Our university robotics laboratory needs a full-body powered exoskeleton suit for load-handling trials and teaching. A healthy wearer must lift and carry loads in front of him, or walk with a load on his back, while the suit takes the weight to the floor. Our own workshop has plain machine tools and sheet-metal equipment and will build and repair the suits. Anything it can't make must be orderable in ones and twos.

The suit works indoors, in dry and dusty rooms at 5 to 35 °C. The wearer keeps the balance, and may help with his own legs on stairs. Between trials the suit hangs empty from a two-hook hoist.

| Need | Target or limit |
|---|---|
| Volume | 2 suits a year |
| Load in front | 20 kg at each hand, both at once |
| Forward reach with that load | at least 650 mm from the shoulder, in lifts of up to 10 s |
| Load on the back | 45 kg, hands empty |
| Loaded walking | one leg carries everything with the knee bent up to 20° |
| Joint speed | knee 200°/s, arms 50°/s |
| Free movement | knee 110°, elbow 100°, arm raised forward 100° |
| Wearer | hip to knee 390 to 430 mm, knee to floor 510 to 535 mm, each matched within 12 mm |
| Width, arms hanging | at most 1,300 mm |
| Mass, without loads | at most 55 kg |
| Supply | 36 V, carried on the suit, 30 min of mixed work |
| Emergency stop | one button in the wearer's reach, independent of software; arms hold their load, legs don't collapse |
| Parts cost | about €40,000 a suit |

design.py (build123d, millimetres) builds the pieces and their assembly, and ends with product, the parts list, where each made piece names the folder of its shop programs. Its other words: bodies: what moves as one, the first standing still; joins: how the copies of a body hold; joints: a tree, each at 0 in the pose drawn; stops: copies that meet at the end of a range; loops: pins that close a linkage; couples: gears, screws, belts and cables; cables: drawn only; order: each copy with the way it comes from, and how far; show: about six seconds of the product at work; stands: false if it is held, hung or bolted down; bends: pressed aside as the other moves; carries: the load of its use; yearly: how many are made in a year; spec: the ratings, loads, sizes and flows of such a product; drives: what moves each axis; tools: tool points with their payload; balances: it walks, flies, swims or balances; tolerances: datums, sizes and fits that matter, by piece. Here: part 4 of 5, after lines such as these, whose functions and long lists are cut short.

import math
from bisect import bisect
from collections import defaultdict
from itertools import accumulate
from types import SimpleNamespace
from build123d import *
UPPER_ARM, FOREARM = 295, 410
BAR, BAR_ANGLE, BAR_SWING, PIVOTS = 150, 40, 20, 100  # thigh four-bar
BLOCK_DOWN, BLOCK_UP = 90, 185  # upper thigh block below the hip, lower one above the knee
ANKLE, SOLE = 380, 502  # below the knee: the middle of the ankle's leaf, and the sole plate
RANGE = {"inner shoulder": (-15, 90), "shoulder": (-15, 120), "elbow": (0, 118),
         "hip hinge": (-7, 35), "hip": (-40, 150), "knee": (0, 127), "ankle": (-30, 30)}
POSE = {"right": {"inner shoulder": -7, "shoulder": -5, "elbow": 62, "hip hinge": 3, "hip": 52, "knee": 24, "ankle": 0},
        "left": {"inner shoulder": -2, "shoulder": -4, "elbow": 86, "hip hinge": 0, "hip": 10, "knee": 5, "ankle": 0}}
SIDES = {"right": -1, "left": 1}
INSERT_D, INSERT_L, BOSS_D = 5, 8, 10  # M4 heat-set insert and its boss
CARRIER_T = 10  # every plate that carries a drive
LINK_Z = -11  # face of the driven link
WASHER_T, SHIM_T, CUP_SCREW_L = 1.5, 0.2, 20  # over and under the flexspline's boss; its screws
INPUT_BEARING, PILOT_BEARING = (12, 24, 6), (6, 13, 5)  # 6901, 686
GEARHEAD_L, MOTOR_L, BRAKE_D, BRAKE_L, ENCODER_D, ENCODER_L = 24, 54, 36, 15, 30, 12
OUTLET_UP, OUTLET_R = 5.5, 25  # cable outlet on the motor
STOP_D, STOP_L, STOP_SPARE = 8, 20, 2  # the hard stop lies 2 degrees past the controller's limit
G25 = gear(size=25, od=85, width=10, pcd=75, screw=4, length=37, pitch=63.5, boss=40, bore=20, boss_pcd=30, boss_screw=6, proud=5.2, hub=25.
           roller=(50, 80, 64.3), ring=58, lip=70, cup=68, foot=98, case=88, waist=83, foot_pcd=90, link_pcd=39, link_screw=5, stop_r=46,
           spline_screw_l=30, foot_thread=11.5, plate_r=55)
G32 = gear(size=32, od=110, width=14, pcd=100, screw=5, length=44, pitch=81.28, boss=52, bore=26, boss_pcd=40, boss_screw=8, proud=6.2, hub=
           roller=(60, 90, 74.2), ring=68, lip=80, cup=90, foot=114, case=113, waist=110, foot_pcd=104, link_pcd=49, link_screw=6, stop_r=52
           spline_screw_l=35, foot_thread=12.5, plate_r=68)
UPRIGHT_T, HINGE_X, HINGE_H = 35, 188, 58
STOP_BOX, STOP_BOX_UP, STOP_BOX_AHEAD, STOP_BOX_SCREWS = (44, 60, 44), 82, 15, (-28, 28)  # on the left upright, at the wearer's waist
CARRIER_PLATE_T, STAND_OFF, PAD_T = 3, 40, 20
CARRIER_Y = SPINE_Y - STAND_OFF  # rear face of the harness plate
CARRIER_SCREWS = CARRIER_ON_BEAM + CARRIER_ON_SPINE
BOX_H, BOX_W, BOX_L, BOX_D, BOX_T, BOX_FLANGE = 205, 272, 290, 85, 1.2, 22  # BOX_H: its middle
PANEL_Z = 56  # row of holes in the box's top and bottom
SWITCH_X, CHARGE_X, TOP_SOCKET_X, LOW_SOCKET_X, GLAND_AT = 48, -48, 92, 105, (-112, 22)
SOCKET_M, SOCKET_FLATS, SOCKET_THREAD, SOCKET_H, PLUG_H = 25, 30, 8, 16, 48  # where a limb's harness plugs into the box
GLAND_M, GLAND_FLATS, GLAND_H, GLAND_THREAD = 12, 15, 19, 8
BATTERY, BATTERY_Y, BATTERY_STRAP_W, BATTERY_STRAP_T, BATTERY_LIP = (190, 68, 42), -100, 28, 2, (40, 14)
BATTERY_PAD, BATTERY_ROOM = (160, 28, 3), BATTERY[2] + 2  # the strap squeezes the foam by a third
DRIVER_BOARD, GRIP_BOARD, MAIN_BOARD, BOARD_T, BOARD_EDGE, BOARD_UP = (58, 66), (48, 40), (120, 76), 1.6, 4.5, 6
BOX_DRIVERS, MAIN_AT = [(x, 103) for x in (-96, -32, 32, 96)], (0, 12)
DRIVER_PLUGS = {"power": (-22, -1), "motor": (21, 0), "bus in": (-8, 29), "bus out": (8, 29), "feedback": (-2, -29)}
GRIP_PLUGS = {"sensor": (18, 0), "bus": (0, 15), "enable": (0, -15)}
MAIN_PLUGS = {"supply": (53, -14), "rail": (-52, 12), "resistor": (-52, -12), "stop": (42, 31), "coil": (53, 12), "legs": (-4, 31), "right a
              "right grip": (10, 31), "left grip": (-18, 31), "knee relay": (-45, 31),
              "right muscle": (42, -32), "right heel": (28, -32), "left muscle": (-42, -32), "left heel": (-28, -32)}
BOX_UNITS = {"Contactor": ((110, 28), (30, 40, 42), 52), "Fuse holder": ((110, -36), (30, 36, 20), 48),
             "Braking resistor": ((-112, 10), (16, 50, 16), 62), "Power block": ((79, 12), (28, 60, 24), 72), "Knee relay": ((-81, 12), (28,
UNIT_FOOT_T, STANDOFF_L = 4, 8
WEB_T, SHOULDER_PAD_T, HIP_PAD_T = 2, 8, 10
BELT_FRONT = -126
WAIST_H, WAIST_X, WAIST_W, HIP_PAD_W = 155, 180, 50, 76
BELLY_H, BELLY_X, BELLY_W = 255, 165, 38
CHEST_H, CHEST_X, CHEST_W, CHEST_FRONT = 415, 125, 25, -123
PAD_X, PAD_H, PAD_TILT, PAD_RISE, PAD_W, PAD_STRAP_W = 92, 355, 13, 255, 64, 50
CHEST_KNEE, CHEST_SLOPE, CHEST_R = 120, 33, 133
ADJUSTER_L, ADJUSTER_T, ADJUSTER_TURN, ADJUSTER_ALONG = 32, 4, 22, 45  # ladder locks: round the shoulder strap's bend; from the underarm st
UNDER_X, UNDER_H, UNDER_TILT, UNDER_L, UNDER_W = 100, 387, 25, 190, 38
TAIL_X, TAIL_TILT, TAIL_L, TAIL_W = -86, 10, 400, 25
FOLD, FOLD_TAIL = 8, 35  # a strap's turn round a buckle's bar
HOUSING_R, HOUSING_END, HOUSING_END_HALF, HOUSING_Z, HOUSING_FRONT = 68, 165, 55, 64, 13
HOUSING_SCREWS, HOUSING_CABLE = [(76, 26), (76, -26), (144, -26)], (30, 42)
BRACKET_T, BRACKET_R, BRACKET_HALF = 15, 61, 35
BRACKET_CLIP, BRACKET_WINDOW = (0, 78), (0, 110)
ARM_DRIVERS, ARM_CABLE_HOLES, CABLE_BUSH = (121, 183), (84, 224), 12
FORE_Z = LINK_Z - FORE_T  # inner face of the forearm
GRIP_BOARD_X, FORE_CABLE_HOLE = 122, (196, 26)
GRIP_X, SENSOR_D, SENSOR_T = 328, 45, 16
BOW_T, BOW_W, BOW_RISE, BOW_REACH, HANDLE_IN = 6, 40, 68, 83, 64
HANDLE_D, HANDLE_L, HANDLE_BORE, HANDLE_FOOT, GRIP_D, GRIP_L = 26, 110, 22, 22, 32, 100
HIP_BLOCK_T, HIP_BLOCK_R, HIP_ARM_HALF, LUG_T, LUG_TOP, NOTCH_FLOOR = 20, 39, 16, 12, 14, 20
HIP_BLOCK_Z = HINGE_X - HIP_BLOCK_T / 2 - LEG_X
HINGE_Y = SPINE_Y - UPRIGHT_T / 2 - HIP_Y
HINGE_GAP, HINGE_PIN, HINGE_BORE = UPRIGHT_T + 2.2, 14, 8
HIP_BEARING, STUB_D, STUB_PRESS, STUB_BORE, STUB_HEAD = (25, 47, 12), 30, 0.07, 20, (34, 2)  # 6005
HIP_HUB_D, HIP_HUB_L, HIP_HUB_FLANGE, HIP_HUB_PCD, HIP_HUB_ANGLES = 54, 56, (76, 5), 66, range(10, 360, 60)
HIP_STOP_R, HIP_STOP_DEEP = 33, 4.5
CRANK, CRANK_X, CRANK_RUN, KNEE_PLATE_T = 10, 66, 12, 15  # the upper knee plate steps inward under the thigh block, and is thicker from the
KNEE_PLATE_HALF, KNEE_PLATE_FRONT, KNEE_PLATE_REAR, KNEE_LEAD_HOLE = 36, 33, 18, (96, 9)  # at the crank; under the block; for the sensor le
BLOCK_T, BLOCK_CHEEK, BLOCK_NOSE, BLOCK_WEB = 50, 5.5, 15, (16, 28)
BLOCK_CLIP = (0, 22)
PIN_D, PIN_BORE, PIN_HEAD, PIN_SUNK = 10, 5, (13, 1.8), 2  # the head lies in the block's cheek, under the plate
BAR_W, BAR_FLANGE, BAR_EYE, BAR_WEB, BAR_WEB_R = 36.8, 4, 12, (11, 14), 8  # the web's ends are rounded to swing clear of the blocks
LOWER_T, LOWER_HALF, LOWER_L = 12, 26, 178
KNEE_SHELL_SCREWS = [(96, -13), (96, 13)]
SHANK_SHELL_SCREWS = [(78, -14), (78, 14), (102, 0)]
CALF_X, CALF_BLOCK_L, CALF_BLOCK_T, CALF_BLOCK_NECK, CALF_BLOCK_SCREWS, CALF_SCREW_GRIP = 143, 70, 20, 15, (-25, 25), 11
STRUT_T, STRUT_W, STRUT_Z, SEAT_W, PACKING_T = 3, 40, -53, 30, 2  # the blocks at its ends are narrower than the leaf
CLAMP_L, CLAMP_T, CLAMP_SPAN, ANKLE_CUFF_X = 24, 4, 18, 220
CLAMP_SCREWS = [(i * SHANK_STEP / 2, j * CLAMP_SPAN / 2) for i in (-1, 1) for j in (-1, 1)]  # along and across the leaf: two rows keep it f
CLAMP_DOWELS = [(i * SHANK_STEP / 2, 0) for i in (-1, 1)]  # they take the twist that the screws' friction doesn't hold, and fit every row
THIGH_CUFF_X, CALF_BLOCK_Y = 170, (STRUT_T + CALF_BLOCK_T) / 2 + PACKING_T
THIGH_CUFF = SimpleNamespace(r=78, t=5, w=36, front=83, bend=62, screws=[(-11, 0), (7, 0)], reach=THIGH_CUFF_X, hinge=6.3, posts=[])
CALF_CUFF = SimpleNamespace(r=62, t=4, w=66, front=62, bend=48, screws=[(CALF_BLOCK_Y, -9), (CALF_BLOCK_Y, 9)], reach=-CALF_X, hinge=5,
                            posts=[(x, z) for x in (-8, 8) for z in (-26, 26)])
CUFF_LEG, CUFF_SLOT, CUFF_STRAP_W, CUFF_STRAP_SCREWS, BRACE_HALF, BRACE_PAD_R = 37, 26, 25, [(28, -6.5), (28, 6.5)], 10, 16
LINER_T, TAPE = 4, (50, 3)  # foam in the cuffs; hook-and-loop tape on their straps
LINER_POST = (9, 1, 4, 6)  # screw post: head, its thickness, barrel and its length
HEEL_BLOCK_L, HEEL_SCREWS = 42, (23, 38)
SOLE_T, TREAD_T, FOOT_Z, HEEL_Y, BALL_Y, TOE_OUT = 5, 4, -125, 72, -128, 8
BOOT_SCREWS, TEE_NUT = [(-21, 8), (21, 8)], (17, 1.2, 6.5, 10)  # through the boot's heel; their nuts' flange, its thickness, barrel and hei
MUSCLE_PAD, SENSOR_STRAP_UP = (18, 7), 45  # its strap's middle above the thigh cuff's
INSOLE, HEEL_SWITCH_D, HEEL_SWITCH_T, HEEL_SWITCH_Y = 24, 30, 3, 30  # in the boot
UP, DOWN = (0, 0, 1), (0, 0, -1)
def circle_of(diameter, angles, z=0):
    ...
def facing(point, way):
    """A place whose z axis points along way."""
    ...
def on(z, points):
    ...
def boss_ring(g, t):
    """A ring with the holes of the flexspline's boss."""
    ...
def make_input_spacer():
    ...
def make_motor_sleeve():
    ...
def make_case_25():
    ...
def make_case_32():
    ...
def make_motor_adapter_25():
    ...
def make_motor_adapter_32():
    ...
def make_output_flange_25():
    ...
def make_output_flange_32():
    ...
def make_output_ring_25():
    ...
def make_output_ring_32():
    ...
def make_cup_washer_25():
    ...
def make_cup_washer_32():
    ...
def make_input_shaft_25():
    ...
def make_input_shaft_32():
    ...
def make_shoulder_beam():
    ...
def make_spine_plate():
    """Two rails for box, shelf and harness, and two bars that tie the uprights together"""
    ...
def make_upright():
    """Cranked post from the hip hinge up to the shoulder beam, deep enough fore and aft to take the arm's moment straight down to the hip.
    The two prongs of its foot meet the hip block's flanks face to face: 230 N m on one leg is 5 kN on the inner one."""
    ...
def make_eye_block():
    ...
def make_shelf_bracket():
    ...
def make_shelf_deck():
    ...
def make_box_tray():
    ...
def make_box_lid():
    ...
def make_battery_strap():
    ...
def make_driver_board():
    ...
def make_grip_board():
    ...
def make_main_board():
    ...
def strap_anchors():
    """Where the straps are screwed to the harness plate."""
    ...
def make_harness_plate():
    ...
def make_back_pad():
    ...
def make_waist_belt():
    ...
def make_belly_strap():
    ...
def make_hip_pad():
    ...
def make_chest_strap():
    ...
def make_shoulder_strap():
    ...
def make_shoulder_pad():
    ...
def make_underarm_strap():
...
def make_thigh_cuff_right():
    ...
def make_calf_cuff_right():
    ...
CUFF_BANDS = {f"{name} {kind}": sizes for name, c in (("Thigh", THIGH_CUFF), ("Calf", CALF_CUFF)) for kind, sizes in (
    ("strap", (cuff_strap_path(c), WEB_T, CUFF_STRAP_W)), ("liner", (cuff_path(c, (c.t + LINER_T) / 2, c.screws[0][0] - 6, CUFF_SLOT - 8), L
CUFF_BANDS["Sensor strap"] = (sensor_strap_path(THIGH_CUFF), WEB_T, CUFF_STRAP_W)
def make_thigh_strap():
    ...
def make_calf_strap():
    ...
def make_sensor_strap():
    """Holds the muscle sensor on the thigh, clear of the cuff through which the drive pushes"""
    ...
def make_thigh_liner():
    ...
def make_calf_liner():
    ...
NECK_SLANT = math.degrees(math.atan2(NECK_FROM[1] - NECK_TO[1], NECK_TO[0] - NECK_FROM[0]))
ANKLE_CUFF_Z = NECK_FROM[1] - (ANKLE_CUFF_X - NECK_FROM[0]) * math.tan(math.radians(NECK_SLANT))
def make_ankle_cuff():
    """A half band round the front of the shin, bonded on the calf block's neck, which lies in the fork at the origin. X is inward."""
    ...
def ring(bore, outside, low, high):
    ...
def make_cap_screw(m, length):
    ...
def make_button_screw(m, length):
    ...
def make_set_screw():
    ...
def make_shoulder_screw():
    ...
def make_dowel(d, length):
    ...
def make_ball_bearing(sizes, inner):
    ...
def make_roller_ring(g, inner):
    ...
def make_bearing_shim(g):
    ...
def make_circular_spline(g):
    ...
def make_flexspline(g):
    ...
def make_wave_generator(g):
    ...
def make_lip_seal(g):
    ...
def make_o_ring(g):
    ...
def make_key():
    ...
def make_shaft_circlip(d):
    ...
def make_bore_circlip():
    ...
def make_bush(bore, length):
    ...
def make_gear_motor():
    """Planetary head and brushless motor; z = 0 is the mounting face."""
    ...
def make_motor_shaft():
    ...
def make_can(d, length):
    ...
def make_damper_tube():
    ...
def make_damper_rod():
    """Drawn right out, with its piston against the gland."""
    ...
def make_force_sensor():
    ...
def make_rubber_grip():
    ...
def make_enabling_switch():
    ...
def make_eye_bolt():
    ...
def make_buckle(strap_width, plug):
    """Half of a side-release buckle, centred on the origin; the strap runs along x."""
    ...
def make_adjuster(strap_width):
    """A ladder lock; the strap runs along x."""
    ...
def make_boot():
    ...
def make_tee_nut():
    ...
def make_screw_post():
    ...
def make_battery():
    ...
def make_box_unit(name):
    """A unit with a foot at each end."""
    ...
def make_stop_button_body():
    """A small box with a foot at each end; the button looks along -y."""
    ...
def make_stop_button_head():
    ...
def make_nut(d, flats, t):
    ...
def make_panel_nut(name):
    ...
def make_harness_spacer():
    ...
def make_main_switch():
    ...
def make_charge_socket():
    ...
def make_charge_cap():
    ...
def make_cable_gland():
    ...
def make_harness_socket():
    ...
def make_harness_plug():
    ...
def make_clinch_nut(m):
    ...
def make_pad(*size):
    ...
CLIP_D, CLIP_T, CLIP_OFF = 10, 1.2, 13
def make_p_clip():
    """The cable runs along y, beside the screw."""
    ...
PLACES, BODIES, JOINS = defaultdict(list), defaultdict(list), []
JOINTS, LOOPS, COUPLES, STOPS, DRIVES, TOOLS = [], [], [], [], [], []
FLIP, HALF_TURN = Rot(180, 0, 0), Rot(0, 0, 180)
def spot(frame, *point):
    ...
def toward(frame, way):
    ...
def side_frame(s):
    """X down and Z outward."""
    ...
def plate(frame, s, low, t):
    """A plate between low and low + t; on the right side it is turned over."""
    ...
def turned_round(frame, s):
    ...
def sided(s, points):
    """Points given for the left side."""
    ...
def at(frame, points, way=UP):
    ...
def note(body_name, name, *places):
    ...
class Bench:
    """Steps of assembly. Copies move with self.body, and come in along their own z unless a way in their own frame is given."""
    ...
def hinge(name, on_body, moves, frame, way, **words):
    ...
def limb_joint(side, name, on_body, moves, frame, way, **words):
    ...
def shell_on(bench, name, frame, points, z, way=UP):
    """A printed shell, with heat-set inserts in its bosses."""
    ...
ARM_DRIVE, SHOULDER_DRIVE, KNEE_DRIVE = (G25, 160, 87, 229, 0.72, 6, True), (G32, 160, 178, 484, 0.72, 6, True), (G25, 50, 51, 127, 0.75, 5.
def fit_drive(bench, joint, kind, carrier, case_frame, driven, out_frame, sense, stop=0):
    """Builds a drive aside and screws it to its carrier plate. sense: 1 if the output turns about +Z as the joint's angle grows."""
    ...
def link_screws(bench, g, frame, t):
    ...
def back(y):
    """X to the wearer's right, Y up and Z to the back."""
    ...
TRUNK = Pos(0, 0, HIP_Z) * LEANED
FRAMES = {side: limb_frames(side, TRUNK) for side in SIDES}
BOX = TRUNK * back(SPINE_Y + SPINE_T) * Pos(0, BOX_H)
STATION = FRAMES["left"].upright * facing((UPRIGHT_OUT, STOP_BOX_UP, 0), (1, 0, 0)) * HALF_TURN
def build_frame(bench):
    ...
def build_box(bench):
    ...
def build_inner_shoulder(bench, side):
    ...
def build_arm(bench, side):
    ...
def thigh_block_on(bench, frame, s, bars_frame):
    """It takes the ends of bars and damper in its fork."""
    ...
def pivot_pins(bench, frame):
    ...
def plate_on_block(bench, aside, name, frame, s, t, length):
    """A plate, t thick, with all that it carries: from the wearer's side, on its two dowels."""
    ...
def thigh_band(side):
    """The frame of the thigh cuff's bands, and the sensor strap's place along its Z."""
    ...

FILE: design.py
def cuff_on(bench, side, name, c, frame):
    """A cuff of the brace, with its liner and its strap."""
    band, aside, middle = plate(frame, SIDES[side], 0, 0), Bench(bench.body), c.t + c.r
    frame_copy = aside.put(f"{name} cuff {side}", frame)
    liner = aside.put(f"{name} liner", band, join=(frame_copy, "glue"))
    if c.posts:  # their heads sink into the foam
        aside.put("Screw post", *at(band, liner_screws(c, c.t + LINER_T - LINER_POST[1]), (0, 1, 0)), travel=20)
        aside.screws("Button", 3, 5, band, liner_screws(c), (0, -1, 0))
    strap_copy = note(bench.body, f"{name} strap", band)[0]
    aside.steps.append({"put": [strap_copy], "in_place": "threaded"})  # through the cuff's slot
    aside.put("Strap tape", band * facing((middle, c.r + 10 + WEB_T / 2, 0), (0, 1, 0)), way=(0, 1, 0), travel=40, join=(strap_copy, "sew"))
    aside.put("Strap washer", *at(band, [(c.t + WEB_T, *p) for p in CUFF_STRAP_SCREWS], (1, 0, 0)), travel=20)
    aside.screws("Button", 4, 8, band, [(c.t + WEB_T + 1, *p) for p in CUFF_STRAP_SCREWS], (1, 0, 0))
    bench.add(aside, f"{side} {name.lower()} cuff", frame, (1, 0, 0), 40)
    bench.screws("Button", 5, 16, band, [(c.t, *p) for p in c.screws], (1, 0, 0))
    return liner


def sensor_strap_on(bench, side, liner):
    """The muscle sensor has a strap of its own. A tape tethers it to the cuff's liner between the legs, where the drive doesn't push."""
    c, (band, up) = THIGH_CUFF, thigh_band(side)
    (_, back_y), _, (_, front_y, _), *_ = CUFF_BANDS["Sensor strap"][0]
    tether = bench.put("Strap tape", band * Plane((c.t + 2 * c.r - LINER_T, 0, up / 2), x_dir=UP, z_dir=(-1, 0, 0)).location, travel=20, join=(liner, "glue"))
    strap_copy = note(bench.body, "Sensor strap", band * Pos(0, 0, up))[0]
    bench.steps.append({"put": [strap_copy], "in_place": "wound"})  # round the thigh
    JOINS.append([strap_copy, tether, "sew"])
    bench.put("Strap tape", band * facing((c.t + c.r, back_y + WEB_T / 2, up), (0, 1, 0)), way=(0, 1, 0), travel=26, join=(strap_copy, "sew"))
    bench.put("Muscle sensor", band * facing((c.t + c.r, front_y + WEB_T / 2, up), (0, 1, 0)), travel=30, join=(strap_copy, "glue"))


def build_thigh(leg, side):
    s, f = SIDES[side], FRAMES[side]
    top, knee, lower = f"{side} thigh top", f"{side} thigh", f.knee * Pos(BLOCK_UP, 0)
    along, middle, bars = Rot(0, 0, -s * BAR_ANGLE), BLOCK_T / 2 - CRANK, []
    thigh_block_on(leg, f.block, s, f.thigh * along)
    for (x, _), name in zip(PIVOT_AT, ("front bar", "rear bar")):
        root = f.block * Pos(x, 0) * along
        frame = (root if s * x > 0 else root * Pos(BAR, 0) * HALF_TURN) * Pos(0, 0, middle)
        aside = Bench(f"{side} {name}")
        bars.append(aside.put("Thigh bar", frame * Pos(0, 0, -BAR_W / 2)))
        for way in (UP, DOWN):
            aside.put("Pivot bush", *at(frame, on(way[2] * BAR_W / 2, [(0, 0), (BAR, 0)]), way), travel=20, join=(bars[-1], "press"))
        leg.add(aside, aside.body, root, (1, 0, 0))
    far = [f.block * Pos(x, 0) * along * Pos(BAR, 0, middle) for x, _ in PIVOT_AT]
    near = [f.block * Pos(x, 0, middle) for x, _ in PIVOT_AT]
    slant = math.degrees(math.atan2(BLOCK_BACK, BAR_DROP + PIVOTS))
    damper = near[0] * Rot(0, 0, -s * slant) * Plane((0, 0, 0), x_dir=(0, 1, 0), z_dir=(1, 0, 0)).location
    halves = note(f"{side} damper tube", "Damper tube", damper) + note(f"{side} damper rod", "Damper rod", damper)
    leg.step(halves, f.thigh * along, (1, 0, 0), 330)  # it is pinned right out, at its free length
    pivot_pins(leg, f.block)
    leg.body = knee
    thigh_block_on(leg, lower, s, f.thigh * along)
    pivot_pins(leg, lower)
    way = (0, 0, -s)
    # The gas spring holds the bars out with 2500 N (162 bar on its rod). Along the line from hip to ankle they give from 1060 N with the knee straight, and from 900 N at 18 degrees:
    # they stand under the suit and both hooks' loads (860 N), and cushion the knock of a step.
    hinge(f"{side} thigh spring", top, f"{side} front bar", near[0], way, range=[0, BAR_SWING], holds_by="load")
    hinge(f"{side} front bar foot", f"{side} front bar", knee, far[0], way)
    hinge(f"{side} rear bar head", top, f"{side} rear bar", near[1], way)
    hinge(f"{side} damper head", top, f"{side} damper tube", near[0], way)
    JOINTS.append({"name": f"{side} damper", "type": "slide", "on": f"{side} damper tube", "moves": f"{side} damper rod", "at": spot(damper), "axis": toward(damper, DOWN)})
    LOOPS.extend({"between": [f"{side} {name}", knee], "at": spot(far[1]), "axis": toward(f.thigh, way)} for name in ("rear bar", "damper rod"))
    STOPS.extend({"joint": f"{side} thigh spring", "at": a, "between": halves} for a in (0, BAR_SWING))

    hip, hub, seat, inner_rings = Bench(top), Bench(top), f.thigh * Pos(0, 0, PLATE_Z) * Rot(0, 0, (s - 1) * HIP_HUB_ANGLES[0]), []
    hip.holder = hip.put(f"Hip plate {side}", f.thigh * Pos(0, 0, PLATE_Z))
    pin = hip.put("Dowel 6x16", f.thigh * facing((0, -s * HIP_STOP_R, -CRANK), DOWN), travel=20, join=(hip.holder, "press"))
    hub_copy = hub.put("Hip hub", seat)
    for z, side_in in ((HIP_HUB_L - HIP_BEARING[2], UP), (0, DOWN)):
        outer, inner = hub.bearing("Hip bearing", seat * Pos(0, 0, z), top, f"{side} hip", side_in)
        JOINS.append([outer, hub_copy, "press"])
        inner_rings.append(inner)
    hip.add(hub, f"{side} hip hub", seat)
    hip.screws("Cap", 5, 12, seat, circle_of(HIP_HUB_PCD, HIP_HUB_ANGLES, CARRIER_T + HIP_HUB_FLANGE[1]))
    leg.body = top
    plate_on_block(leg, hip, top, f.block, s, CARRIER_T, 16)

    joint = Bench(knee)
    joint.holder = joint.put(f"Upper knee plate {side}", f.knee)
    fit_drive(joint, f"{side} knee", KNEE_DRIVE, knee, f.knee, f"{side} shank", f.shank, s)
    shell_on(joint, "Knee shell", f.knee, KNEE_SHELL_SCREWS, -CRANK)
    joint.screws("Button", 4, 20, f.knee, on(KNEE_PLATE_Z, KNEE_SHELL_SCREWS), DOWN)
    leg.body = knee
    plate_on_block(leg, joint, knee, lower, s, KNEE_PLATE_T, 20)
    return inner_rings, pin


def clamp_strut(bench, side, x, z):
    s = SIDES[side]
    clamp = FRAMES[side].shank * facing((x, -s * STRUT_T / 2, z), (0, -s, 0))
    aside = Bench(bench.body)
    clamp_copy = aside.put("Strut clamp", clamp, travel=20)
    aside.put("Dowel 6x20", *at(clamp, on(CLAMP_T, CLAMP_DOWELS), DOWN), travel=30, join=(clamp_copy, "press"))
    bench.add(aside, f"{side} {'calf' if x < ANKLE else 'heel'} clamp", clamp, travel=20)
    bench.screws("Cap", 6, 20, clamp, on(CLAMP_T, CLAMP_SCREWS))


def pack_strut(bench, side, x, z):
    s = SIDES[side]
    bench.put("Strut packing", FRAMES[side].shank * facing((x, s * STRUT_T / 2, z), (0, s, 0)), way=DOWN if x < ANKLE else UP, travel=20)


def build_shank(leg, side):
    s, f, shank, foot = SIDES[side], FRAMES[side], f"{side} shank", f"{side} foot"
    lower, on_edge = Bench(shank), Rot(90, 0, 0)
    knee_plate = lower.put("Lower knee plate", plate(f.shank, s, LINK_Z - LOWER_T, LOWER_T))
    block = lower.put("Calf block", f.shank * Pos(0, s * CALF_BLOCK_Y + CALF_BLOCK_T / 2) * on_edge, way=(0, -1, 0))
    lower.screws("Cap", 8, 20, f.shank, [(CALF_X + x, s * CALF_BLOCK_Y, LINK_Z - LOWER_T - CALF_SCREW_GRIP) for x in CALF_BLOCK_SCREWS], DOWN)
    pack_strut(lower, side, *CLAMPS[0])
    strut = lower.put("Ankle strut", f.shank * Pos(0, STRUT_T / 2) * on_edge, way=(0, 0, s))
    clamp_strut(lower, side, *CLAMPS[0])
    band = f.shank * Pos(ANKLE_CUFF_X, s * CALF_BLOCK_Y, ANKLE_CUFF_Z) * Rot(0, NECK_SLANT, 0) * side_frame(s)
    lower.put("Ankle cuff", band, way=(1, 0, 0), travel=60, join=(block, "glue"))
    shell = shell_on(lower, f"Shank shell {side}", f.shank, SHANK_SHELL_SCREWS, LINK_Z)
    lower.screws("Button", 4, 18, f.shank, on(LINK_Z - LOWER_T, SHANK_SHELL_SCREWS), DOWN)
    leg.add(lower, shank, f.shank, DOWN, 60)
    leg.body = shank
    link_screws(leg, G25, f.shank, LOWER_T)
    leg.put("Knee cover", f.shank * facing((0, 0, LINK_Z - LOWER_T), DOWN), travel=20, join=(knee_plate, "glue"))
    cuff_on(leg, side, "Calf", CALF_CUFF, f.shank * Pos(CALF_X, 0, CALF_BLOCK_Z) * side_frame(1))
    brace = f.shank * facing((0, 0, CALF_HINGE_Z), DOWN)
    leg.put("Brace washer", brace, travel=20)
    leg.body = f"{side} thigh"
    sensor_strap_on(leg, side, cuff_on(leg, side, "Thigh", THIGH_CUFF, f.cuff))
    leg.body = shank
    leg.put("Brace screw", brace, travel=25)
    leg.put("Brace nut", brace * Pos(0, 0, -CALF_CUFF.t) * FLIP, travel=15)
    leg.put(f"Shin guard {side}", f.shank, way=(1, 0, 0), travel=300, join=(shell, "glue"))

    leg.body, shoe = foot, Bench(foot)
    pack_strut(leg, side, *CLAMPS[1])
    leg.put("Heel block", plate(f.shank * Pos(SOLE, 0), s, STRUT_Z - SEAT_W / 2, SEAT_W), way=(0, 1, 0))
    clamp_strut(leg, side, *CLAMPS[1])
    sole = shoe.put("Sole plate", plate(f.sole, s, -SOLE_T, SOLE_T))
    shoe.put("Tread", plate(f.sole, s, -SOLE_T - TREAD_T, TREAD_T), way=(0, 0, -s), travel=20, join=(sole, "glue"))
    boot = shoe.put("Boot", turned_round(f.boot, s), join=(sole, "glue"))
    shoe.put("Tee nut", *at(f.boot, sided(s, on(INSOLE - TEE_NUT[1], BOOT_SCREWS))), travel=150)
    shoe.screws("Button", 5, 25, f.boot, sided(s, on(-SOLE_T, BOOT_SCREWS)), DOWN)  # they lift the plate with the heel: 680 N as a loaded foot rolls off
    shoe.put("Heel switch", f.boot * Pos(0, s * HEEL_SWITCH_Y, INSOLE), travel=150, join=(boot, "glue"))
    leg.add(shoe, foot, f.shank, (1, 0, 0), 170)
    leg.screws("Button", 5, 12, f.sole, [(TAB_X, s * y, -SOLE_T) for y in HEEL_SCREWS], DOWN)
    limb_joint(side, "knee", f"{side} thigh", shank, f.shank, (0, 0, s))
    limb_joint(side, "ankle", shank, foot, f.shank * Pos(ANKLE, 0, STRUT_Z), (0, 0, -s), flexes=strut)


def build_leg(bench, side):
    s, f, hip, top = SIDES[side], FRAMES[side], f"{side} hip", f"{side} thigh top"
    leg, aside = Bench(top), Bench(hip)
    inner_rings, pin = build_thigh(leg, side)
    block = aside.put(f"Hip block {side}", f.hip * Pos(0, 0, HIP_BLOCK_Z))
    stub = aside.put("Hip stub", f.hip * Pos(0, 0, HIP_BLOCK_Z + STUB_HEAD[1]), way=DOWN, travel=90, join=(block, "press"))
    JOINS.extend([ring_copy, stub, "press"] for ring_copy in inner_rings)
    leg.add(aside, hip, f.hip, DOWN, 70)
    leg.body = hip
    leg.put("Shaft circlip 25", f.hip * Pos(0, 0, PLATE_Z + HIP_HUB_L), travel=15)
    build_shank(leg, side)
    bench.add(leg, f"{side} leg", f.hip, (1, 0, 0), 80)
    bench.body = hip
    axle = f.hip * facing((-HINGE_H, s * (HINGE_Y - HINGE_GAP / 2 - LUG_T), HIP_BLOCK_Z + HIP_BLOCK_T / 2), (0, s, 0))
    bench.put("Hinge pin", axle, way=DOWN, travel=70)
    bench.put("Shaft circlip 14", axle * Pos(0, 0, HINGE_GAP + 2 * LUG_T + 0.1), travel=15)
    limb_joint(side, "hip hinge", "trunk", hip, f.upright, UP, holds_by="load", after={f"{side} inner shoulder": 60})
    limb_joint(side, "hip", hip, top, f.thigh, (0, 0, -s), holds_by="load", after={f"{side} inner shoulder": 60})
    upright = f"Upright-{list(SIDES).index(side) + 1}"
    for name, pair in (("hip hinge", [block, upright]), ("hip", [pin, block])):
        STOPS.extend({"joint": f"{side} {name}", "at": a - POSE[side][name], "between": pair} for a in RANGE[name])


def build_harness(bench):
    carrier, harness = TRUNK * back(CARRIER_Y - CARRIER_PLATE_T), Bench("trunk")
    stiffener = harness.put("Harness plate", carrier)
    harness.put("Clinch nut M4", *at(carrier, on(0, strap_anchors()), DOWN), travel=10, join=(stiffener, "press"))
    harness.put("Back pad", carrier * Pos(0, 0, -PAD_T), way=DOWN, travel=30, join=(stiffener, "glue"))

    def sew_on(name, frame, *onto, how="sew"):
        copy = note("trunk", name, frame)[0]
        harness.steps.append({"put": [copy], "in_place": "threaded"})  # limp: it is laid in place by hand
        JOINS.extend([copy, other, how] for other in onto)
        return copy

    for s in (-1, 1):
        def slanted(x, h, tilt):
            along = Vector(s * math.sin(math.radians(abs(tilt))), 0, math.copysign(math.cos(math.radians(tilt)), tilt))
            return TRUNK * Plane((s * x, 0, h), x_dir=along, z_dir=along.cross(Vector(0, 1, 0))).location

        def level(h):
            return TRUNK * Pos(0, 0, h) * Rot(0, 90 - s * 90, 0)

        waist = sew_on("Waist belt", level(WAIST_H))
        sew_on("Hip pad", level(WAIST_H), waist, how="glue")
        belly = sew_on("Belly strap", level(BELLY_H))
        pad = sew_on("Shoulder strap", slanted(PAD_X, PAD_H, PAD_TILT))
        sew_on("Shoulder pad", slanted(PAD_X, PAD_H, PAD_TILT), pad, how="glue")
        under = sew_on("Underarm strap", slanted(UNDER_X, UNDER_H, -UNDER_TILT), pad)
        bend = Pos(CHEST_KNEE - CHEST_R * math.tan(math.radians(CHEST_SLOPE / 2)), CHEST_FRONT + WEB_T / 2 + CHEST_R) * Rot(0, 0, ADJUSTER_TURN)
        for band, width, place in ((pad, PAD_STRAP_W, slanted(PAD_X, PAD_H, PAD_TILT) * bend * Pos(0, -CHEST_R - WEB_T / 2)),
                                   (under, UNDER_W, slanted(UNDER_X, UNDER_H, -UNDER_TILT) * Pos(ADJUSTER_ALONG, CHEST_FRONT - WEB_T))):
            harness.put(f"Strap adjuster {width}", place * Rot(90, 0, 0), travel=20, join=(band, "sew"))
        chest = sew_on("Chest strap", level(CHEST_H), pad)
        if s < 0:
            tail = TRUNK * Pos(TAIL_X, 0, BELLY_H + BELLY_W / 2) * Rot(0, 90 - TAIL_TILT, 0)
            sew_on("Strap tail", tail, belly)
        for band, width, h, y in ((waist, WAIST_W, WAIST_H, BELT_FRONT), (belly, BELLY_W, BELLY_H, BELT_FRONT), (chest, CHEST_W, CHEST_H, CHEST_FRONT - WEB_T / 2)):
            half = note("trunk", f"Buckle {width} {'plug' if s > 0 else 'socket'}", TRUNK * Pos(0, y - FOLD / 2, h) * Rot(90, 0, 0))[0]
            harness.steps.append({"put": [half], "along": band})
            JOINS.append([half, band, "sew"])  # the socket is sewn on; the plug holds its strap in a ladder lock, and is set to the wearer
    points = on(CARRIER_PLATE_T + WEB_T, strap_anchors())
    harness.put("Strap washer", *at(carrier, points), travel=15)
    harness.screws("Button", 4, 8, carrier * Pos(0, 0, 1), points)
    bench.body = "trunk"
    bench.put("Harness spacer", *at(carrier, on(CARRIER_PLATE_T + STAND_OFF, CARRIER_SCREWS), DOWN), travel=20)
    bench.add(harness, "harness", carrier, DOWN, 200)
    bench.screws("Button", 5, 12, carrier, on(0, CARRIER_SCREWS), DOWN)


LINE = Bench("trunk")
build_frame(LINE)
build_box(LINE)
for side_name in SIDES:
    build_inner_shoulder(LINE, side_name)
    build_arm(LINE, side_name)
    build_leg(LINE, side_name)
build_harness(LINE)


# ---------------------------------------------------------------- cables
def cable(d, finish, *runs):
    """runs: (body, frame, points). A point is (x, y, z), or (x, y, z, way) where the cable's direction is fixed."""
    stations = [(name, Vector(spot(frame, *p[:3])), toward(frame, p[3]) if len(p) > 3 else None) for name, frame, points in runs for p in points]
    ways = [(b[1] - a[1]).normalized() for a, b in zip(stations, stations[1:])]
    return {"d": d, "finish": f"{finish} rubber", "through": [
        [name, [round(v, 2) for v in p], way or [round(v, 4) for v in (ways[max(k - 1, 0)] + ways[min(k, len(ways) - 1)]).normalized()]]
        for k, (name, p, way) in enumerate(stations)]}


OUT, BACK_IN, ALONG, AGAINST = (1, 0, 0), (-1, 0, 0), (0, 1, 0), (0, -1, 0)
POWER_D, MOTOR_LEAD_D, BUS_D, SENSE_D = 6.5, 6.5, 3.5, 3  # cables of several cores
WIRE_D, THIN_D = 4.5, 2.5
ARM_LOOP, ARM_LOOP_R = 185, 40  # the slack for the shoulder's whole range hangs this far below its axis, in a bend of this radius
HIP_LOOP = {"right": 60, "left": 105}
BOARD_TOP = BOARD_UP + BOARD_T


def plug_at(centre, plugs, name):
    return centre[0] + plugs[name][0], centre[1] + plugs[name][1], STANDOFF_L + BOARD_T


def terminal(name, along, across=0):
    (x, y), size, _ = BOX_UNITS[name]
    return x + across, y + along, BOX_T + size[2]


def arch(a, b, height):
    return "trunk", BOX, [(*a, UP), ((a[0] + b[0]) / 2, (a[1] + b[1]) / 2, height), (*b, DOWN)]


def feedback_branch(body_name, board):
    """At the motor's plug the Hall sensors' cores and the encoder's two screened pairs leave the lead, for a plug of their own."""
    (x, y), (u, v) = DRIVER_PLUGS["motor"], DRIVER_PLUGS["feedback"]
    return cable(BUS_D, "grey", (body_name, board, [(x, y - 4, BOARD_TOP, UP), ((x + u) / 2, (y + v) / 2 - 2, BOARD_TOP + 24), (u, v, BOARD_TOP, DOWN)]))


def box_cables():
    def main(name):
        return plug_at(MAIN_AT, MAIN_PLUGS, name)

    def cell(x):
        return x, BATTERY_Y + BATTERY[1] / 2 - 6, BOX_T + BATTERY[2]

    def panel(start, x, y, z):
        return "trunk", BOX, [(*start, UP), ((start[0] + x) / 2, (start[1] + y) / 2 - 12, max(z - 4, 52)), (x, y, z, ALONG)]

    def fuse(way, end):
        return terminal("Fuse holder", 11 * end, {"charge": -9, "drive": 0, "logic": 9}[way])

    switch, socket, (x, z) = BOX_L / 2 - BOX_T - 28, BOX_L / 2 - BOX_T - 12, GLAND_AT
    out = [cable(WIRE_D, "red", arch(cell(80), fuse("drive", -1), 66)),
           cable(THIN_D, "red", arch(cell(88), fuse("logic", -1), 60)),
           cable(WIRE_D, "red", arch(fuse("drive", 1), terminal("Contactor", -10), 66)),
           cable(WIRE_D, "red", arch(terminal("Contactor", 10), terminal("Power block", 24, 9), 68)),
           cable(WIRE_D, "black", arch(cell(60), terminal("Power block", -24, -9), 66)),
           cable(THIN_D, "red", panel(fuse("logic", 1), SWITCH_X, switch, PANEL_Z + 5)),
           cable(THIN_D, "red", panel(main("supply"), SWITCH_X, switch, PANEL_Z - 5)),
           cable(THIN_D, "black", arch(terminal("Power block", -12, -9), main("supply"), 44)),
           cable(BUS_D, "grey", ("trunk", BOX, [(*main("stop"), UP), (-30, 6, 46), (x + 8, -72, 36), (x, 12 - BOX_L / 2, z, AGAINST), (x, -GLAND_H - BOX_L / 2, z, AGAINST), (x - 30, -196, z), (x - 84, -150, z)]),
                 ("trunk", STATION, [(0, STOP_BOX[1] / 2 - STOP_BOX_AHEAD, STOP_BOX[2] / 2, AGAINST)])),
           cable(BUS_D, "grey", arch(main("coil"), terminal("Contactor", 0, -8), 62)),
           cable(WIRE_D, "black", arch(terminal("Power block", -4), main("rail"), 52)),
           cable(WIRE_D, "black", arch(main("resistor"), terminal("Braking resistor", -18), 52)),
           cable(BUS_D, "grey", arch(main("knee relay"), terminal("Knee relay", 4, 8), 54)),
           cable(THIN_D, "red", arch(cell(70), fuse("charge", -1), 60)),
           cable(THIN_D, "red", panel(fuse("charge", 1), CHARGE_X + 2, socket, PANEL_Z)),
           cable(THIN_D, "black", panel(cell(-70), CHARGE_X - 2, socket, PANEL_Z))]
    sources = [main("legs"), main("left arm"), main("right arm"), plug_at(BOX_DRIVERS[0], DRIVER_PLUGS, "bus out")]
    for k, (centre, source) in enumerate(zip(BOX_DRIVERS, sources)):
        out.append(cable(WIRE_D, "black", arch(terminal("Power block", 4 + 7 * k, -9), plug_at(centre, DRIVER_PLUGS, "power"), 58)))
        out.append(cable(BUS_D, "blue", arch(source, plug_at(centre, DRIVER_PLUGS, "bus in"), 40)))
        out.append(feedback_branch("trunk", BOX * Pos(*centre, STANDOFF_L - BOARD_UP)))
    for centre, across in ((BOX_DRIVERS[0], -7), (BOX_DRIVERS[3], 7)):  # each knee's three phases are tapped at its motor plug
        out.append(cable(WIRE_D, "black", arch(plug_at(centre, DRIVER_PLUGS, "motor"), terminal("Knee relay", 15, across), 72)))
    return out


def plugged(d, s, end, offset, start, between, *runs):
    """Two cables: from a terminal in the box to a socket in its top (end 1) or bottom (end -1), and from the plug in that socket along runs."""
    def socket(out):
        return -s * ((TOP_SOCKET_X if end > 0 else LOW_SOCKET_X) + offset[0]), end * (BOX_L / 2 + out), PANEL_Z + offset[1], (0, end, 0)
    return [cable(d, "black", ("trunk", BOX, [(*start, UP), *between, socket(-SOCKET_THREAD)])), cable(d, "black", ("trunk", BOX, [socket(PLUG_H - 10), socket(PLUG_H)]), *runs)]

def arm_cables(side):
    s, f = SIDES[side], FRAMES[side]
    bracket, upper, fore = f"{side} shoulder bracket", f"{side} upper arm", f"{side} forearm"
    grip = f.fore * Pos(GRIP_BOARD_X, 0, LINK_Z)

    def driver(k, name, way):
        return upper, f.drivers[k], [(*DRIVER_PLUGS[name], BOARD_TOP, way)]

    def grip_plug(name):
        return fore, grip, [(*GRIP_PLUGS[name], BOARD_TOP, DOWN)]

    def harness(shift, lift=0):
        """Over the beam, across the front of the red disc, through the clip on the bracket, and in a slack loop into the upper arm."""
        clip_y, clip_z, hole = BRACKET_CLIP[1] + CLIP_OFF + shift, LINK_Z - BRACKET_T - CLIP_T - CLIP_D / 2 - lift, ARM_CABLE_HOLES[0] + 1.2 * lift
        return [("trunk", TRUNK, [(s * (94 + shift), 284, 444 + lift), (s * (110 + shift), 240, 476 + lift, AGAINST), (s * (150 + shift), 200, 480 + lift), (s * (215 + shift), 178, 500 + lift)]),
                (bracket, f.disc, sided(s, [(-10 + shift, -34 - lift, -74)])),
                (bracket, f.bracket, sided(s, [(-20, clip_y, clip_z, OUT), (8, clip_y, clip_z, OUT), (ARM_LOOP - ARM_LOOP_R, clip_y, -50 - lift, OUT)])),
                (upper, f.upper, sided(s, [(ARM_LOOP + shift, ARM_LOOP_R, -54 - lift, AGAINST), (ARM_LOOP - ARM_LOOP_R, -lift, -54 - shift, BACK_IN), (hole + 12, shift, -44),
                                           (hole, shift, -18, UP), (hole, shift, 8, UP)]))]

    def round_elbow(shift):
        hole = ARM_CABLE_HOLES[1]
        return [(upper, f.upper, sided(s, [(hole, shift, 8, DOWN), (hole, shift, -16, DOWN), (244, shift, -32)])), (fore, f.fore, sided(s, [(0, shift - 10, -37), (90, shift + 8, -34), (176, shift + 6, -35)]))]

    def from_switch(shift):
        return [(HANDLE_IN + shift, BOW_T - BOW_RISE + 22, s * (GRIP_D / 2 + 2), AGAINST), (HANDLE_IN - 18, BOW_T - BOW_RISE + 6, s * (12 + shift)), (34, -54, s * shift), (12, -30 - shift, -s * 16), (2, -22 - shift, -s * 34)]

    (wide, _), slot = FORE_CABLE_HOLE, [(HOUSING_END + d, *HOUSING_CABLE, BACK_IN) for d in (2, -8)]
    inner, bow = BOX_DRIVERS[1 if s > 0 else 2], f.fore * Pos(GRIP_X, 0, FORE_Z - SENSOR_T) * side_frame(s)
    return [
        *plugged(MOTOR_LEAD_D, s, 1, (3.4, 0), plug_at(inner, DRIVER_PLUGS, "motor"), [(-s * 66, 104, 44)],
                 ("trunk", f.inner, sided(s, [*slot, (118, 14, 46), (84, 2, 52), (50, 0, 69), (OUTLET_R, 0, G25.face + OUTLET_UP, BACK_IN)]))),
        cable(MOTOR_LEAD_D, "black", (upper, f.upper, [(OUTLET_R, 0, G32.face + OUTLET_UP, OUT), (50, 0, 78, OUT), (72, 0, 78, OUT), (98, 0, 52)]), driver(0, "motor", DOWN)),
        cable(MOTOR_LEAD_D, "black", (upper, f.upper, [(UPPER_ARM - OUTLET_R, 0, G25.face + OUTLET_UP, BACK_IN), (248, 0, 68), (212, 0, 46)]), driver(1, "motor", DOWN)),
        *plugged(POWER_D, s, 1, (-3.2, 1.5), terminal("Power block", 6 + 6 * s, 9), [(10 - s * 62, 74, 62)], *harness(-1.7), (upper, f.upper, [(112, 8, 44)]), driver(0, "power", DOWN)),
        *plugged(BUS_D, s, 1, (-1.5, -4.5), plug_at(inner, DRIVER_PLUGS, "bus out"), [(-s * 56, 112, 40)], *harness(3.2), (upper, f.upper, [(102, -14, 34)]), driver(0, "bus in", DOWN)),
        *plugged(THIN_D, s, 1, (1, 5.3), plug_at(MAIN_AT, MAIN_PLUGS, f"{side} grip"), [(-s * 58, 84, 58)], *harness(1.9, 3.1), (upper, f.upper, sided(s, [(112, 16, 56), (196, 16, 54)])), *round_elbow(3.2),
                 (fore, f.fore, sided(s, [(250, 8, FORE_Z - 5)])), (fore, bow, from_switch(3)[:0:-1] + [(*from_switch(3)[0][:3], ALONG)])),
        *(feedback_branch(upper, board) for board in f.drivers),
        cable(WIRE_D, "black", driver(0, "power", UP), (upper, f.upper, [(152, 14, 44)]), driver(1, "power", DOWN)),
        cable(BUS_D, "blue", driver(0, "bus out", UP), (upper, f.upper, [(144, 0, 52)]), driver(1, "bus in", DOWN)),
        cable(BUS_D, "black", driver(1, "bus out", UP), (upper, f.upper, [(212, 14, 34)]), *round_elbow(0), (fore, f.fore, [(wide, 0, FORE_Z - 2, UP), (wide - 6, 0, 6), (166, 16, 22)]), grip_plug("bus")),
        cable(BUS_D, "black", (fore, f.fore, [(GRIP_X - SENSOR_D / 2, 0, FORE_Z - 6, BACK_IN), (250, 0, FORE_Z - 5), (212, 0, FORE_Z - 14), (wide + 4, 6, FORE_Z - 2, UP), (wide - 4, 6, 6), (166, -14, 24)]),
              grip_plug("sensor")),
        cable(SENSE_D, "black", (fore, bow, from_switch(0)),
              (fore, f.fore, [(250, -6, FORE_Z - 5), (212, -6, FORE_Z - 12), (wide + 4, -6, FORE_Z - 2, UP), (wide - 4, -8, 6), (160, -20, 20)]), grip_plug("enable")),
    ]


def leg_cables(side):
    s, f = SIDES[side], FRAMES[side]
    top, knee, shank = f"{side} thigh top", f"{side} thigh", f"{side} shank"
    clip_y, clip_z = BLOCK_CLIP[1] - CLIP_OFF, BLOCK_T - CRANK + CLIP_T + CLIP_D / 2

    def harness(dy, dz):
        """In a slack loop behind the hip, through the clips on both thigh blocks, and into the knee shell."""
        return [("trunk", TRUNK, [(s * (140 + dy), 290, dz - HIP_LOOP[side]), (s * (215 + dy), 262, dz - HIP_LOOP[side]), (s * (280 + dy), 205, 20 + dz)]),
                (top, f.block, sided(s, [(-62, 18 + dy, 64 + dz), (-10, clip_y + dy, clip_z + dz, OUT), (10, clip_y + dy, clip_z + dz, OUT)])),
                (f"{side} rear bar", f.block, sided(s, [(46, -8 + dy, 58 + dz), (BAR_DROP - 40, 20 - BLOCK_BACK + dy, 58 + dz)])),
                (knee, f.knee, sided(s, [(BLOCK_UP + 10, clip_y + dy, clip_z + dz, BACK_IN), (BLOCK_UP - 10, clip_y + dy, clip_z + dz, BACK_IN), (122, dy, 46 + dz, BACK_IN), (106, dy, 46 + dz, BACK_IN)]))]

    def sensor(name, across, *runs):
        start, dy = plug_at(MAIN_AT, MAIN_PLUGS, f"{side} {name}"), 1.5 * across
        return plugged(SENSE_D, s, -1, (2 * across, -4), start, [(-s * 84, -70, 58)], *harness(dy, -2.8), (knee, f.knee, sided(s, [(lead_x, dy, 30, DOWN), (lead_x, dy, KNEE_PLATE_Z - 4, DOWN)])), *runs)

    c, (band, up), lead_x = THIGH_CUFF, thigh_band(side), KNEE_LEAD_HOLE[0]
    pad_y = (c.t + MUSCLE_PAD[1]) / 2 + LINER_T + WEB_T - c.front
    motor = plug_at(BOX_DRIVERS[0 if s > 0 else 3], DRIVER_PLUGS, "motor")
    return [
        *plugged(MOTOR_LEAD_D, s, -1, (0, 2), motor, [(-s * 112, 56, 66), (-s * 112, -70, 62)], *harness(0, 1.6), (knee, f.knee, [(76, 0, 54), (48, 0, 69), (OUTLET_R, 0, G25.face + OUTLET_UP, BACK_IN)])),
        *sensor("muscle", 1, (knee, f.knee, sided(s, [(116, 26, KNEE_PLATE_Z - 14)])),
                (knee, band, [(14, -70, s * 28), (20, -78, 0), (36, -78, -s * 23), (62, pad_y - 3, -s * 24), (c.t + c.r, pad_y, up + s * MUSCLE_PAD[0] / 2, (0, 0, -s))])),
        *sensor("heel", -1, (knee, f.knee, [(78, 0, -52), (40, 0, -58)]), (shank, f.shank, sided(s, [(0, 12, -54), (70, 28, -40), (CALF_X, 36, -38), (ANKLE_CUFF_X, 30, -46), (312, 32, -78)])),
                (f"{side} foot", f.boot, sided(s, [(26, HEEL_SWITCH_Y, 148, DOWN), (26, HEEL_SWITCH_Y, INSOLE + 16, DOWN), (HEEL_SWITCH_D / 2, HEEL_SWITCH_Y, INSOLE + 1.6, BACK_IN)]))),
    ]


CABLES = box_cables() + [c for side_name in SIDES for c in arm_cables(side_name) + leg_cables(side_name)]


def copies(name, shape):
    return [place * shape for place in PLACES[name]]


if __name__ == "__main__":
    assembly = Compound(children=[
        *copies("Spine plate", make_spine_plate()),  # Spine plate
        *copies("Shoulder beam", make_shoulder_beam()),  # Shoulder beam
        *copies("Upright", make_upright()),  # Upright
        *copies("Hinge bush", make_bush(HINGE_PIN, 12)),  # Hinge bush
        *copies("Eye block", make_eye_block()),  # Eye block
        *copies("Shelf bracket", make_shelf_bracket()),  # Shelf bracket
        *copies("Box tray", make_box_tray()),  # Box tray
        *copies("Cable gland", make_cable_gland()),  # Cable gland
        *copies("Harness socket", make_harness_socket()),  # Harness socket
        *copies("Harness plug", make_harness_plug()),  # Harness plug
        *copies("Driver board", make_driver_board()),  # Driver board
        *copies("Main board", make_main_board()),  # Main board
        *copies("Contactor", make_box_unit("Contactor")),  # Contactor
        *copies("Fuse holder", make_box_unit("Fuse holder")),  # Fuse holder
        *copies("Braking resistor", make_box_unit("Braking resistor")),  # Braking resistor
        *copies("Power block", make_box_unit("Power block")),  # Power block
        *copies("Knee relay", make_box_unit("Knee relay")),  # Knee relay
        *copies("Battery", make_battery()),  # Battery
        *copies("Battery pad", make_pad(*BATTERY_PAD)),  # Battery pad
        *copies("Battery strap", make_battery_strap()),  # Battery strap
        *copies("Stop button body", make_stop_button_body()),  # Stop button body
        *copies("Stop button head", make_stop_button_head()),  # Stop button head
        *copies("Main switch", make_main_switch()),  # Main switch
        *copies("Charge socket", make_charge_socket()),  # Charge socket
        *copies("Charge cap", make_charge_cap()),  # Charge cap
        *copies("Box lid", make_box_lid()),  # Box lid
        *copies("Shelf deck", make_shelf_deck()),  # Shelf deck
        *copies("Output flange 25", make_output_flange_25()),  # Output flange 25
        *copies("Crossed roller 50 outer ring", make_roller_ring(G25, inner=False)),  # Crossed roller 50 outer ring
        *copies("Crossed roller 50 inner ring", make_roller_ring(G25, inner=True)),  # Crossed roller 50 inner ring
        *copies("Output ring 25", make_output_ring_25()),  # Output ring 25
        *copies("Pilot bearing outer ring", make_ball_bearing(PILOT_BEARING, inner=False)),  # Pilot bearing outer ring
        *copies("Pilot bearing inner ring", make_ball_bearing(PILOT_BEARING, inner=True)),  # Pilot bearing inner ring
        *copies("Case 25", make_case_25()),  # Case 25
        *copies("Friction shim 25", boss_ring(G25, SHIM_T)),  # Friction shim 25
        *copies("Flexspline 25x160", make_flexspline(G25)),  # Flexspline 25x160
        *copies("Cup washer 25", make_cup_washer_25()),  # Cup washer 25
        *copies("Circular spline 25x160", make_circular_spline(G25)),  # Circular spline 25x160
        *copies("Motor adapter 25", make_motor_adapter_25()),  # Motor adapter 25
        *copies("O-ring 25", make_o_ring(G25)),  # O-ring 25
        *copies("Input bearing outer ring", make_ball_bearing(INPUT_BEARING, inner=False)),  # Input bearing outer ring
        *copies("Input bearing inner ring", make_ball_bearing(INPUT_BEARING, inner=True)),  # Input bearing inner ring
        *copies("Input shaft 25", make_input_shaft_25()),  # Input shaft 25
        *copies("Input spacer", make_input_spacer()),  # Input spacer
        *copies("Braked gear motor", make_gear_motor()),  # Braked gear motor
        *copies("Braked motor shaft", make_motor_shaft()),  # Braked motor shaft
        *copies("Brake", make_can(BRAKE_D, BRAKE_L)),  # Brake
        *copies("Brake encoder", make_can(ENCODER_D, ENCODER_L)),  # Brake encoder
        *copies("Key", make_key()),  # Key
        *copies("Wave generator 25x160", make_wave_generator(G25)),  # Wave generator 25x160
        *copies("Motor sleeve", make_motor_sleeve()),  # Motor sleeve
        *copies("Stop pin", make_dowel(STOP_D, STOP_L)),  # Stop pin
        *copies("Lip seal 58", make_lip_seal(G25)),  # Lip seal 58
        *copies("Bearing shim 80", make_bearing_shim(G25)),  # Bearing shim 80
        *copies("Shoulder housing right", make_shoulder_housing_right()),  # Shoulder housing right
        *copies("Housing front right", make_housing_front_right()),  # Housing front right
        *copies("Lifting eye", make_eye_bolt()),  # Lifting eye
        *copies("Shoulder bracket", make_shoulder_bracket()),  # Shoulder bracket
        *copies("Shoulder disc", make_shoulder_disc()),  # Shoulder disc
        *copies("Slot cover", make_slot_cover()),  # Slot cover
        *copies("Upper-arm link", make_upper_arm_link()),  # Upper-arm link
        *copies("Output flange 32", make_output_flange_32()),  # Output flange 32
        *copies("Crossed roller 60 outer ring", make_roller_ring(G32, inner=False)),  # Crossed roller 60 outer ring
        *copies("Crossed roller 60 inner ring", make_roller_ring(G32, inner=True)),  # Crossed roller 60 inner ring
        *copies("Output ring 32", make_output_ring_32()),  # Output ring 32
        *copies("Case 32", make_case_32()),  # Case 32
        *copies("Friction shim 32", boss_ring(G32, SHIM_T)),  # Friction shim 32
        *copies("Flexspline 32x160", make_flexspline(G32)),  # Flexspline 32x160
        *copies("Cup washer 32", make_cup_washer_32()),  # Cup washer 32
        *copies("Circular spline 32x160", make_circular_spline(G32)),  # Circular spline 32x160
        *copies("Motor adapter 32", make_motor_adapter_32()),  # Motor adapter 32
        *copies("O-ring 32", make_o_ring(G32)),  # O-ring 32
        *copies("Input shaft 32", make_input_shaft_32()),  # Input shaft 32
        *copies("Wave generator 32x160", make_wave_generator(G32)),  # Wave generator 32x160
        *copies("Lip seal 68", make_lip_seal(G32)),  # Lip seal 68
        *copies("Bearing shim 90", make_bearing_shim(G32)),  # Bearing shim 90
        *copies("Cable bush", make_bush(CABLE_BUSH, CARRIER_T + 1)),  # Cable bush
        *copies("Board shield", make_board_shield()),  # Board shield
        *copies("Shoulder drum", make_shoulder_drum()),  # Shoulder drum
        *copies("Upper-arm shell", make_upper_arm_shell()),  # Upper-arm shell
        *copies("Bracket dish", make_bracket_dish()),  # Bracket dish
        *copies("Cable clip", make_p_clip()),  # Cable clip
        *copies("Forearm link", make_forearm_link()),  # Forearm link
        *copies("Load bar", make_load_bar()),  # Load bar
        *copies("Hand guard", make_hand_guard()),  # Hand guard
        *copies("Load hook", make_load_hook()),  # Load hook
        *copies("Force sensor", make_force_sensor()),  # Force sensor
        *copies("Grip bow", make_grip_bow()),  # Grip bow
        *copies("Handle", make_handle()),  # Handle
        *copies("Rubber grip", make_rubber_grip()),  # Rubber grip
        *copies("Enabling switch", make_enabling_switch()),  # Enabling switch
        *copies("Grip board", make_grip_board()),  # Grip board
        *copies("Forearm shell", make_forearm_shell()),  # Forearm shell
        *copies("Elbow cap", make_elbow_cap()),  # Elbow cap
        *copies("Hip plate right", make_hip_plate_right()),  # Hip plate right
        *copies("Hip hub", make_hip_hub()),  # Hip hub
        *copies("Hip stub", make_hip_stub()),  # Hip stub
        *copies("Thigh block", make_thigh_block()),  # Thigh block
        *copies("Thigh bar", make_thigh_bar()),  # Thigh bar
        *copies("Pivot bush", make_bush(PIN_D, 5)),  # Pivot bush
        *copies("Damper tube", make_damper_tube()),  # Damper tube
        *copies("Damper rod", make_damper_rod()),  # Damper rod
        *copies("Pivot pin", make_pivot_pin()),  # Pivot pin
        *copies("Upper knee plate right", make_upper_knee_plate_right()),  # Upper knee plate right
        *copies("Flexspline 25x50", make_flexspline(G25)),  # Flexspline 25x50
        *copies("Circular spline 25x50", make_circular_spline(G25)),  # Circular spline 25x50
        *copies("Gear motor", make_gear_motor()),  # Gear motor
        *copies("Motor shaft", make_motor_shaft()),  # Motor shaft
        *copies("Encoder", make_can(ENCODER_D, ENCODER_L)),  # Encoder
        *copies("Wave generator 25x50", make_wave_generator(G25)),  # Wave generator 25x50
        *copies("Knee shell", make_knee_shell()),  # Knee shell
        *copies("Hip block right", make_hip_block_right()),  # Hip block right
        *copies("Hip bearing outer ring", make_ball_bearing(HIP_BEARING, inner=False)),  # Hip bearing outer ring
        *copies("Hip bearing inner ring", make_ball_bearing(HIP_BEARING, inner=True)),  # Hip bearing inner ring
        *copies("Lower knee plate", make_lower_knee_plate()),  # Lower knee plate
        *copies("Knee cover", make_knee_cover()),  # Knee cover
        *copies("Calf block", make_calf_block()),  # Calf block
        *copies("Ankle strut", make_ankle_strut()),  # Ankle strut
        *copies("Strut clamp", make_strut_clamp()),  # Strut clamp
        *copies("Strut packing", make_strut_packing()),  # Strut packing
        *copies("Ankle cuff", make_ankle_cuff()),  # Ankle cuff
        *copies("Shank shell right", make_shank_shell_right()),  # Shank shell right
        *copies("Calf cuff right", make_calf_cuff_right()),  # Calf cuff right
        *copies("Calf strap", make_calf_strap()),  # Calf strap
        *copies("Calf liner", make_calf_liner()),  # Calf liner
        *copies("Thigh cuff right", make_thigh_cuff_right()),  # Thigh cuff right
        *copies("Thigh strap", make_thigh_strap()),  # Thigh strap
        *copies("Thigh liner", make_thigh_liner()),  # Thigh liner
        *copies("Strap tape", make_pad(TAPE[0], CUFF_STRAP_W, TAPE[1])),  # Strap tape
        *copies("Sensor strap", make_sensor_strap()),  # Sensor strap
        *copies("Muscle sensor", make_can(*MUSCLE_PAD)),  # Muscle sensor
        *copies("Shin guard right", make_shin_guard_right()),  # Shin guard right
        *copies("Sole plate", make_sole_plate()),  # Sole plate
        *copies("Heel block", make_heel_block()),  # Heel block
        *copies("Tread", make_tread()),  # Tread
        *copies("Heel switch", make_can(HEEL_SWITCH_D, HEEL_SWITCH_T)),  # Heel switch
        *copies("Boot", make_boot()),  # Boot
        *copies("Tee nut", make_tee_nut()),  # Tee nut
        *copies("Screw post", make_screw_post()),  # Screw post
        *copies("Hinge pin", make_hinge_pin()),  # Hinge pin
        *copies("Shoulder housing left", make_shoulder_housing_left()),  # Shoulder housing left
        *copies("Housing front left", make_housing_front_left()),  # Housing front left
        *copies("Upper knee plate left", make_upper_knee_plate_left()),  # Upper knee plate left
        *copies("Hip block left", make_hip_block_left()),  # Hip block left
        *copies("Hip plate left", make_hip_plate_left()),  # Hip plate left
        *copies("Shank shell left", make_shank_shell_left()),  # Shank shell left
        *copies("Calf cuff left", make_calf_cuff_left()),  # Calf cuff left
        *copies("Thigh cuff left", make_thigh_cuff_left()),  # Thigh cuff left
        *copies("Shin guard left", make_shin_guard_left()),  # Shin guard left
        *copies("Harness plate", make_harness_plate()),  # Harness plate
        *copies("Back pad", make_back_pad()),  # Back pad
        *copies("Waist belt", make_waist_belt()),  # Waist belt
        *copies("Hip pad", make_hip_pad()),  # Hip pad
        *copies("Belly strap", make_belly_strap()),  # Belly strap
        *copies("Shoulder strap", make_shoulder_strap()),  # Shoulder strap
        *copies("Shoulder pad", make_shoulder_pad()),  # Shoulder pad
        *copies("Underarm strap", make_underarm_strap()),  # Underarm strap
        *copies("Chest strap", make_chest_strap()),  # Chest strap
        *copies("Strap tail", make_strap_tail()),  # Strap tail
        *copies("Strap adjuster 50", make_adjuster(50)),  # Strap adjuster 50
        *copies("Strap adjuster 38", make_adjuster(38)),  # Strap adjuster 38
        *copies("Buckle 50 socket", make_buckle(50, plug=False)),  # Buckle 50 socket
        *copies("Buckle 38 socket", make_buckle(38, plug=False)),  # Buckle 38 socket
        *copies("Buckle 25 socket", make_buckle(25, plug=False)),  # Buckle 25 socket
        *copies("Buckle 50 plug", make_buckle(50, plug=True)),  # Buckle 50 plug
        *copies("Buckle 38 plug", make_buckle(38, plug=True)),  # Buckle 38 plug
        *copies("Buckle 25 plug", make_buckle(25, plug=True)),  # Buckle 25 plug
        *copies("Board spacer", ring(3.2, 6, 0, BOARD_UP)),  # Board spacer
        *copies("Bore circlip 24", make_bore_circlip()),  # Bore circlip 24
        *copies("Brace nut", make_nut(5, 8, 2.5)),  # Brace nut
        *copies("Brace screw", make_shoulder_screw()),  # Brace screw
        *copies("Brace washer", ring(6.4, 12, 0, 1.6)),  # Brace washer
        *copies("Button screw M3x5", make_button_screw(3, 5)),  # Button screw M3x5
        *copies("Button screw M3x6", make_button_screw(3, 6)),  # Button screw M3x6
        *copies("Button screw M3x8", make_button_screw(3, 8)),  # Button screw M3x8
        *copies("Button screw M3x16", make_button_screw(3, 16)),  # Button screw M3x16
        *copies("Button screw M4x8", make_button_screw(4, 8)),  # Button screw M4x8
        *copies("Button screw M4x12", make_button_screw(4, 12)),  # Button screw M4x12
        *copies("Button screw M4x18", make_button_screw(4, 18)),  # Button screw M4x18
        *copies("Button screw M4x20", make_button_screw(4, 20)),  # Button screw M4x20
        *copies("Button screw M4x25", make_button_screw(4, 25)),  # Button screw M4x25
        *copies("Button screw M4x30", make_button_screw(4, 30)),  # Button screw M4x30
        *copies("Button screw M5x10", make_button_screw(5, 10)),  # Button screw M5x10
        *copies("Button screw M5x12", make_button_screw(5, 12)),  # Button screw M5x12
        *copies("Button screw M5x16", make_button_screw(5, 16)),  # Button screw M5x16
        *copies("Button screw M5x25", make_button_screw(5, 25)),  # Button screw M5x25
        *copies("Button screw M8x20", make_button_screw(8, 20)),  # Button screw M8x20
        *copies("Cap screw M3x20", make_cap_screw(3, 20)),  # Cap screw M3x20
        *copies("Cap screw M4x12", make_cap_screw(4, 12)),  # Cap screw M4x12
        *copies("Cap screw M4x16", make_cap_screw(4, 16)),  # Cap screw M4x16
        *copies("Cap screw M4x18", make_cap_screw(4, 18)),  # Cap screw M4x18
        *copies("Cap screw M4x30", make_cap_screw(4, 30)),  # Cap screw M4x30
        *copies("Cap screw M5x12", make_cap_screw(5, 12)),  # Cap screw M5x12
        *copies("Cap screw M5x16", make_cap_screw(5, 16)),  # Cap screw M5x16
        *copies("Cap screw M5x20", make_cap_screw(5, 20)),  # Cap screw M5x20
        *copies("Cap screw M5x30", make_cap_screw(5, 30)),  # Cap screw M5x30
        *copies("Cap screw M5x35", make_cap_screw(5, 35)),  # Cap screw M5x35
        *copies("Cap screw M6x16", make_cap_screw(6, 16)),  # Cap screw M6x16
        *copies("Cap screw M6x20", make_cap_screw(6, 20)),  # Cap screw M6x20
        *copies("Cap screw M6x25", make_cap_screw(6, 25)),  # Cap screw M6x25
        *copies("Cap screw M6x35", make_cap_screw(6, 35)),  # Cap screw M6x35
        *copies("Cap screw M6x45", make_cap_screw(6, 45)),  # Cap screw M6x45
        *copies("Cap screw M8x20", make_cap_screw(8, 20)),  # Cap screw M8x20
        *copies("Cap screw M8x25", make_cap_screw(8, 25)),  # Cap screw M8x25
        *copies("Cap screw M8x45", make_cap_screw(8, 45)),  # Cap screw M8x45
        *copies("Clinch nut M3", make_clinch_nut(3)),  # Clinch nut M3
        *copies("Clinch nut M4", make_clinch_nut(4)),  # Clinch nut M4
        *copies("Dowel 6x16", make_dowel(6, 16)),  # Dowel 6x16
        *copies("Dowel 6x20", make_dowel(6, 20)),  # Dowel 6x20
        *copies("Dowel 6x24", make_dowel(6, 24)),  # Dowel 6x24
        *copies("Gland nut", make_panel_nut("Gland nut")),  # Gland nut
        *copies("Harness spacer", make_harness_spacer()),  # Harness spacer
        *copies("Insert M4", ring(4, INSERT_D, -INSERT_L, 0)),  # Insert M4
        *copies("Panel nut M12", make_panel_nut("Panel nut M12")),  # Panel nut M12
        *copies("Panel nut M16", make_panel_nut("Panel nut M16")),  # Panel nut M16
        *copies("Panel nut M25", make_panel_nut("Panel nut M25")),  # Panel nut M25
        *copies("Set screw M4x5", make_set_screw()),  # Set screw M4x5
        *copies("Shaft circlip 10", make_shaft_circlip(10)),  # Shaft circlip 10
        *copies("Shaft circlip 11", make_shaft_circlip(11)),  # Shaft circlip 11
        *copies("Shaft circlip 14", make_shaft_circlip(14)),  # Shaft circlip 14
        *copies("Shaft circlip 25", make_shaft_circlip(25)),  # Shaft circlip 25
        *copies("Standoff", ring(3, 4.2, 0, STANDOFF_L)),  # Standoff
        *copies("Strap washer", ring(4.3, 12, 0, 1)),  # Strap washer
    ])

# ---------------------------------------------------------------- the product
RED, BLACK = "#b5182b anodised aluminium", "#232326 anodised aluminium"
